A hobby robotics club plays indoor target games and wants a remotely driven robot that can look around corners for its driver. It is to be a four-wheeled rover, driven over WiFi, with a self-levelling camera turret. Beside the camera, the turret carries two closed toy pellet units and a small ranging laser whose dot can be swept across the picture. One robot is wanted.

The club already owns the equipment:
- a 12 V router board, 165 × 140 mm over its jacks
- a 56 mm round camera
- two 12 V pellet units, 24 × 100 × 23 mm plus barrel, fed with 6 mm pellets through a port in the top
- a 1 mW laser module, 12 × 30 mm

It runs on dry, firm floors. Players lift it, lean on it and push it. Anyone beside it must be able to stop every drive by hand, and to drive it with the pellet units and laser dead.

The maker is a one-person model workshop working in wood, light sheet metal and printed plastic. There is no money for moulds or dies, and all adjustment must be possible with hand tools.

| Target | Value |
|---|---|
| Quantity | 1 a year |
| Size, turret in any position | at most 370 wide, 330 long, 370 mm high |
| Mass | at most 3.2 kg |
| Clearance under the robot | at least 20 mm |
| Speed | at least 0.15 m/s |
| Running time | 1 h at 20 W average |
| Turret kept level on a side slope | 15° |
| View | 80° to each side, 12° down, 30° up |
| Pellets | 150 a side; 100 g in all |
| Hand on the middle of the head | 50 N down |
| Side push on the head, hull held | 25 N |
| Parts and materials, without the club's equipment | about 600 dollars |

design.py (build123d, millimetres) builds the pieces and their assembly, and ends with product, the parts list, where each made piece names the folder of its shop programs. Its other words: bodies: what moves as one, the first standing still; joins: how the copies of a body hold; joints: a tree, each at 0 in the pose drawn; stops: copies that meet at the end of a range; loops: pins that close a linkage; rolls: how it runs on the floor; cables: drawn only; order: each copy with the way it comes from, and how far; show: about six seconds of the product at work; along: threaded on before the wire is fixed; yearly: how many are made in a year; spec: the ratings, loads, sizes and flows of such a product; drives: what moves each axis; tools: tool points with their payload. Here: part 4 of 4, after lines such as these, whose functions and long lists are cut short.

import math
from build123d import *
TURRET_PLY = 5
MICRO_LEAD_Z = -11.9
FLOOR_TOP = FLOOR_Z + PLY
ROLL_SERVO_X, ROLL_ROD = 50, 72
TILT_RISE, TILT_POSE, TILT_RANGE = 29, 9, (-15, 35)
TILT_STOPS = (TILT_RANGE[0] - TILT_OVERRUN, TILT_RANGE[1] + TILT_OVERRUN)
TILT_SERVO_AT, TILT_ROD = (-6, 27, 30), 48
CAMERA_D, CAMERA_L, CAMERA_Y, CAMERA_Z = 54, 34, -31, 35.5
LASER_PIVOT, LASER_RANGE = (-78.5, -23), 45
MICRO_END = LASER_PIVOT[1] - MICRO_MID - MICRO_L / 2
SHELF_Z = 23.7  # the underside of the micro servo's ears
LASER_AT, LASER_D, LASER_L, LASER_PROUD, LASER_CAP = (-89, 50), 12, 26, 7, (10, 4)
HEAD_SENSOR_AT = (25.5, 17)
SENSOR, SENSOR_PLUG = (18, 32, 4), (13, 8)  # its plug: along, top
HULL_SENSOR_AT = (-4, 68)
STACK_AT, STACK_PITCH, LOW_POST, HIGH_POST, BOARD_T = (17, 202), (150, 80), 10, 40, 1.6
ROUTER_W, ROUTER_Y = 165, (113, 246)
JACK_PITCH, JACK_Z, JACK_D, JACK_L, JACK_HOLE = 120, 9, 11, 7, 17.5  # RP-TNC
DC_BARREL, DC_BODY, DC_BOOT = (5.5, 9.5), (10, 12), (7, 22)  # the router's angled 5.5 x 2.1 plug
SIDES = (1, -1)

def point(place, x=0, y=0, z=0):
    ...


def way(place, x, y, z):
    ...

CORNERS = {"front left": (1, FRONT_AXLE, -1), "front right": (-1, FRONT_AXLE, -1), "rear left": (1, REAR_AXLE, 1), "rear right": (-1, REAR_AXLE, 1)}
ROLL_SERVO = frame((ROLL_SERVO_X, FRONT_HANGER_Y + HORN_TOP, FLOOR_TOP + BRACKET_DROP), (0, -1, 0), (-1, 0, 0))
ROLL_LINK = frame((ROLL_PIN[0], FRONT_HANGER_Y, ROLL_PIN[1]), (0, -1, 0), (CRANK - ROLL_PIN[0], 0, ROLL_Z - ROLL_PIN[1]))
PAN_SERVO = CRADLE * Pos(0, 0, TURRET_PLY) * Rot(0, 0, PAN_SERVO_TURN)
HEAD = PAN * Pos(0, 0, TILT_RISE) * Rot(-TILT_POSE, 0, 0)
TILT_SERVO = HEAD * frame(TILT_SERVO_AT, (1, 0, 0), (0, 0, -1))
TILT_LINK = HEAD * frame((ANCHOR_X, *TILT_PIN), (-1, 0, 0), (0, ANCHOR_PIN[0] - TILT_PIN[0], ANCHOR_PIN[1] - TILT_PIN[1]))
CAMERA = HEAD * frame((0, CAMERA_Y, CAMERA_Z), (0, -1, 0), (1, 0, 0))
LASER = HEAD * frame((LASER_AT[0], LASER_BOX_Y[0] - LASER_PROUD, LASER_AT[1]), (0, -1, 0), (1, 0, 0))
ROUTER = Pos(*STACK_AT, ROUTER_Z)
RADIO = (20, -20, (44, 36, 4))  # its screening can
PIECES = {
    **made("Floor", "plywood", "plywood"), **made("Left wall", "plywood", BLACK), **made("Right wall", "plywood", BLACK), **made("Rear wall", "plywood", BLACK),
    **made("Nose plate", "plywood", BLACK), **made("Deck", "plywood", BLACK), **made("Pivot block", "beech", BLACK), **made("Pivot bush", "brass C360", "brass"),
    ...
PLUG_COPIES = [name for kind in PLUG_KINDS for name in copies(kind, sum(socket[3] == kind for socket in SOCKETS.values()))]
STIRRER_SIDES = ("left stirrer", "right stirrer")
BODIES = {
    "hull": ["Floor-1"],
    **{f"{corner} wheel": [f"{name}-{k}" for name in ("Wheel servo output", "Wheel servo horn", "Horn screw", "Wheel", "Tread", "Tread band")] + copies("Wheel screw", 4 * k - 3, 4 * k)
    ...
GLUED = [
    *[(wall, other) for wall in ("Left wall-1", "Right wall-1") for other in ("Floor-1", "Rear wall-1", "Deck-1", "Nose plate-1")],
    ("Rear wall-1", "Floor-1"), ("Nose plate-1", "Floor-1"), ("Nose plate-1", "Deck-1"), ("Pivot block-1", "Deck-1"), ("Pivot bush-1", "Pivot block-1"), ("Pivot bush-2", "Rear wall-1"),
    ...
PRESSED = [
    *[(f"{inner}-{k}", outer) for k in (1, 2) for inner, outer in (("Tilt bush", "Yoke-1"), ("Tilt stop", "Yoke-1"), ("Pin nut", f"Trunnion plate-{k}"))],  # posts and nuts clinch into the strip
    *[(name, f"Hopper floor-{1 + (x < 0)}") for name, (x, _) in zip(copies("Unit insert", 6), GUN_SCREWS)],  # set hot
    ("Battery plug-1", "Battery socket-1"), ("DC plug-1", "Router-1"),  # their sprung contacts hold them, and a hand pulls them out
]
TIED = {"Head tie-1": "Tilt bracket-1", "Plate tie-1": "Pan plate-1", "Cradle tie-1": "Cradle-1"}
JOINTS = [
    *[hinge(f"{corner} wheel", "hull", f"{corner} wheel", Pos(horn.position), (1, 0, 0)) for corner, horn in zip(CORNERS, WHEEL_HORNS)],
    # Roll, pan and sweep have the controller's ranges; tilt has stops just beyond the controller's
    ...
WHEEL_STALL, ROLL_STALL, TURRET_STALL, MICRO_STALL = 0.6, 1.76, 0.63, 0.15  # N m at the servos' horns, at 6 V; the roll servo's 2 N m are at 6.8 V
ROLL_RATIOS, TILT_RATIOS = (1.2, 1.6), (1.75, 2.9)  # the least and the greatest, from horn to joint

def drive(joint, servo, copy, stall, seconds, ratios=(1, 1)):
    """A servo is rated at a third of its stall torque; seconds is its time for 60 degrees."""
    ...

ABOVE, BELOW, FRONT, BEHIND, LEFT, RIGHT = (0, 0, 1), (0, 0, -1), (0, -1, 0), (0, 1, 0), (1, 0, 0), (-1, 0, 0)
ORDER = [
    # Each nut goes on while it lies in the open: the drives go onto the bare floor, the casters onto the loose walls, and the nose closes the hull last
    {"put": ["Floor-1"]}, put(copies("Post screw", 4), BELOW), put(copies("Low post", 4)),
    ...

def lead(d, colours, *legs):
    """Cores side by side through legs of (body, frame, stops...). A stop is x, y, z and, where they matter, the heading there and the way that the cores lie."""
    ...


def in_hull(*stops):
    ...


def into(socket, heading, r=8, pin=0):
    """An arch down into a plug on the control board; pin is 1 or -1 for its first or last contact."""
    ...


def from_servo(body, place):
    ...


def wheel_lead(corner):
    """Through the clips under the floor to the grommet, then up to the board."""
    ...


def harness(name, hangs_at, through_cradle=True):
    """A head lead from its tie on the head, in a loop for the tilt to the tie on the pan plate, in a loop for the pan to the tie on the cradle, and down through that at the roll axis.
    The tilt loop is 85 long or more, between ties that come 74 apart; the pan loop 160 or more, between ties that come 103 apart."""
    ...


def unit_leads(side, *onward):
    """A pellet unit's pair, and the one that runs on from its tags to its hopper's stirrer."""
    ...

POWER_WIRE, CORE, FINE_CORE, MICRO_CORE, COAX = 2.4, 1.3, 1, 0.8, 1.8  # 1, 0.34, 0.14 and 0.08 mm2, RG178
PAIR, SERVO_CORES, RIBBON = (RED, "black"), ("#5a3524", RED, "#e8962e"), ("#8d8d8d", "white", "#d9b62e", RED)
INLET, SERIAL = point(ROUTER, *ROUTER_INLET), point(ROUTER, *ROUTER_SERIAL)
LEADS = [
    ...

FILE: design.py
    lead(CORE, PAIR, in_hull((INLET[0] + DC_BOOT[1], INLET[1] - DC_BODY[1] / 2, INLET[2], LEFT), (-22, 115, 82, ABOVE), (-36, 132, 110), (INLET[0] + 4, 178, 128)), into("router power", BEHIND)),
    lead(FINE_CORE, RIBBON[:3], in_hull((*SERIAL, ABOVE), (97, 146, 112), (99, 175, 124, BEHIND), (99, 200, 126, BEHIND)), into("router serial", BEHIND)),
    lead(FINE_CORE, RIBBON, in_hull((HULL_SENSOR_AT[0], HULL_SENSOR_AT[1] + SENSOR_PLUG[0], FLOOR_TOP + SENSOR_PLUG[1], ABOVE), (-4, 104, 88), (28, 124, 100), (66, 142, 106), (77, 160, 116), (76, 192, 124, BEHIND)), into("hull sensor", LEFT, 7)),
    *[lead(COAX, [RIBBON[0]], ("hull", ROUTER, (RADIO[0] + 12 * s, RADIO[1] + 10, BOARD_T + RADIO[2][2], ABOVE), (s * 45, 12, 22), (s * JACK_PITCH / 2, 32, 26, BEHIND),
                              (s * JACK_PITCH / 2, ROUTER_Y[1] - STACK_AT[1] - 2, JACK_Z + 7, BELOW))) for s in SIDES],
    *[wheel_lead(corner) for corner in CORNERS],
    lead(CORE, SERVO_CORES, from_servo("hull", ROLL_SERVO), in_hull((31, 106, 72), (52, 128, 90), (76, 150, 112), (74, 200, 134, BEHIND)), into("roll servo", BEHIND)),
    lead(CORE, SERVO_CORES, from_servo("cradle", PAN_SERVO), ("cradle", Location(), (11, 110, 130, LEFT), (27, 128, 133), (33, 152, 136)), in_hull((42, 196, 125)), into("pan servo", BEHIND)),
    *unit_leads(-1, ("head", HEAD, (-30, 56, 22), (-20, 42, 22, LEFT)), *harness("right pellet unit", -43), in_hull((50, 184, 127)), into("right pellet unit", LEFT)),
    *unit_leads(1, ("head", HEAD, (26, 62, 38), (4, 56, 44), (-10, 46, 44, RIGHT), (-14, 40, 35, BELOW)), *harness("left pellet unit", -2), in_hull((50, 180, 124)), into("left pellet unit", LEFT)),

    lead(FINE_CORE, PAIR, ("laser", LASER, (0, 0, -LASER_L, BELOW)), ("head", HEAD, (-84, 14, 46), (-72, 56, 30), (-52, 77, 28, LEFT), (-30, 62, 26), (-20, 41, 25, LEFT)),
         *harness("laser", -29), in_hull((50, 189, 128)), into("laser", LEFT)),
    lead(MICRO_CORE, SERVO_CORES, ("head", HEAD, (LASER_PIVOT[0], MICRO_END, SHELF_Z + MICRO_LEAD_Z, FRONT), (LASER_PIVOT[0], MICRO_END - 3.8, 8, BELOW), (LASER_PIVOT[0], MICRO_END, 4.2, BEHIND), (-77, 10, 9),
                                   (-70, 58, 26), (-52, 79, 30, LEFT), (-29, 63, 28), (-20, 42, 27, LEFT)), *harness("laser servo", -18), in_hull((52, 186, 130)), into("laser servo", FRONT)),
    lead(CORE, SERVO_CORES, from_servo("head", TILT_SERVO), ("head", HEAD, (-29, 34, 13, BEHIND), (-18, 41, 19)), *harness("tilt servo", 0), in_hull((42, 198, 127), (54, 218, 130)), into("tilt servo", BEHIND)),
    lead(FINE_CORE, RIBBON, ("head", HEAD, (HEAD_SENSOR_AT[0], HEAD_SENSOR_AT[1] + SENSOR_PLUG[0], TURRET_PLY + SENSOR_PLUG[1], ABOVE), (22, 38, 42), (2, 46, 50, RIGHT), (-13, 40, 38, BELOW)),
         *harness("head sensor", -4), in_hull((50, 203, 128)), into("head sensor", LEFT)),
    lead(1.8, ["black"] * 2, ("head", HEAD, (16, CAMERA_Y + CAMERA_L, 30, BEHIND), (24, 16, 40), (20, 38, 52), (0, 46, 55, RIGHT), (-16, 41, 40, BELOW)), *harness("camera", 3, False),
         ("cradle", Location(), (6, 195, 157, LEFT), (36, 201, 158)), in_hull((46, 218, 149), (52, 226, 132), (66, 214, 124)), into("camera", LEFT, 10)),
]

product = {
    "name": "Rover",
    "yearly": 1,
    "pieces": PIECES,
    "bodies": BODIES,
    "joins": [*[[*pair, "glue"] for pair in GLUED],
              *[[plug, "Control board-1", "solder"] for plug in PLUG_COPIES],  # only the header is soldered, and its crimp housing pulls off
              *[[*pair, "press"] for pair in PRESSED], *[[*pair, "tie"] for pair in TIED.items()], *[[f"Hopper floor-{k}", f"Pellet unit-{k}", "clamp"] for k in (1, 2)],
              ["Battery strap-1", "Battery-1", "tie"]],  # drawn tight and closed by its hooks and loops
    "joints": JOINTS,
    "stops": [{"joint": "tilt", "at": limit - TILT_POSE, "between": [f"Trunnion plate-{k}", f"Tilt stop-{k}"]} for limit in TILT_STOPS for k in (1, 2)],
    "loops": [{"between": ["roll rod", "cradle"], "at": point(ROLL_LINK, ROLL_ROD), "axis": way(ROLL_LINK, 0, 0, 1)},
              {"between": ["tilt rod", "pan plate"], "at": point(TILT_LINK, TILT_ROD), "axis": way(TILT_LINK, 0, 0, 1)}],
    "drives": [*[drive(f"{corner} wheel", "Wheel servo", k, WHEEL_STALL, 0.21) for k, corner in enumerate(CORNERS, 1)],
               drive("pan", "Pan servo", 1, TURRET_STALL, 0.18), drive("laser sweep", "Laser servo", 1, MICRO_STALL, 0.12),
               *[{"joint": name, "by": [f"Stirrer motor-{k}", f"Stirrer motor shaft-{k}"], "rated": 0.01, "peak": 0.04, "speed": 1800} for k, name in enumerate(STIRRER_SIDES, 1)],
               # A rod's ratio changes over the range: torque is given at the least and speed at the greatest
               drive("cradle roll", "Roll servo", 1, ROLL_STALL, 0.18, ROLL_RATIOS), drive("tilt", "Tilt servo", 1, TURRET_STALL, 0.18, TILT_RATIOS)],
    "tools": [{"on": "Camera body-1", "at": point(CAMERA), "payload_kg": 0.1}],  # the payload is the pellets, which lie in the two hoppers
    "rolls": {"along": [0, -1, 0], "wheels": [[f"{corner} wheel", f"Tread band-{k}"] for k, corner in enumerate(CORNERS, 1)]},  # it also steers, by running one side faster
    "cables": [core for cores in LEADS for core in cores],
    "order": ORDER,
    "show": [{"move": {"roll": 250, "pan": -25}, "seconds": 1.4}, {"move": {"cradle roll": 15, "pan": -85, "tilt": 20}, "seconds": 1.2},
             {"move": {"cradle roll": -15, "pan": 45, "tilt": -18}, "seconds": 1.5}, {"move": {"cradle roll": 0, "pan": 0, "tilt": 0, "laser sweep": 35, **{name: 1440 for name in STIRRER_SIDES}}, "seconds": 1},
             {"move": {"roll": 0, "laser sweep": 0}, "seconds": 1.2}],
    "spec": {"grams": 2500,
             "volts": 12, "watts": 20, "run_hours": 1,
             "loads": [{"on": "Platform-1", "newtons": 50, "way": BELOW, "at": point(HEAD, z=TURRET_PLY)},  # a hand leans on the head
                       {"on": "Platform-1", "newtons": 25, "way": way(HEAD, *LEFT), "at": point(HEAD, z=TURRET_PLY)},  # a push from the side with the hull held; a free rover tips or slides first
                       *[{"joint": joint, "newton_metres": round(stall * ratio, 2)}  # each servo at stall
                         for joint, stall, ratio in (("cradle roll", ROLL_STALL, ROLL_RATIOS[1]), ("pan", TURRET_STALL, 1), ("tilt", TURRET_STALL, TILT_RATIOS[1]))]]},
}
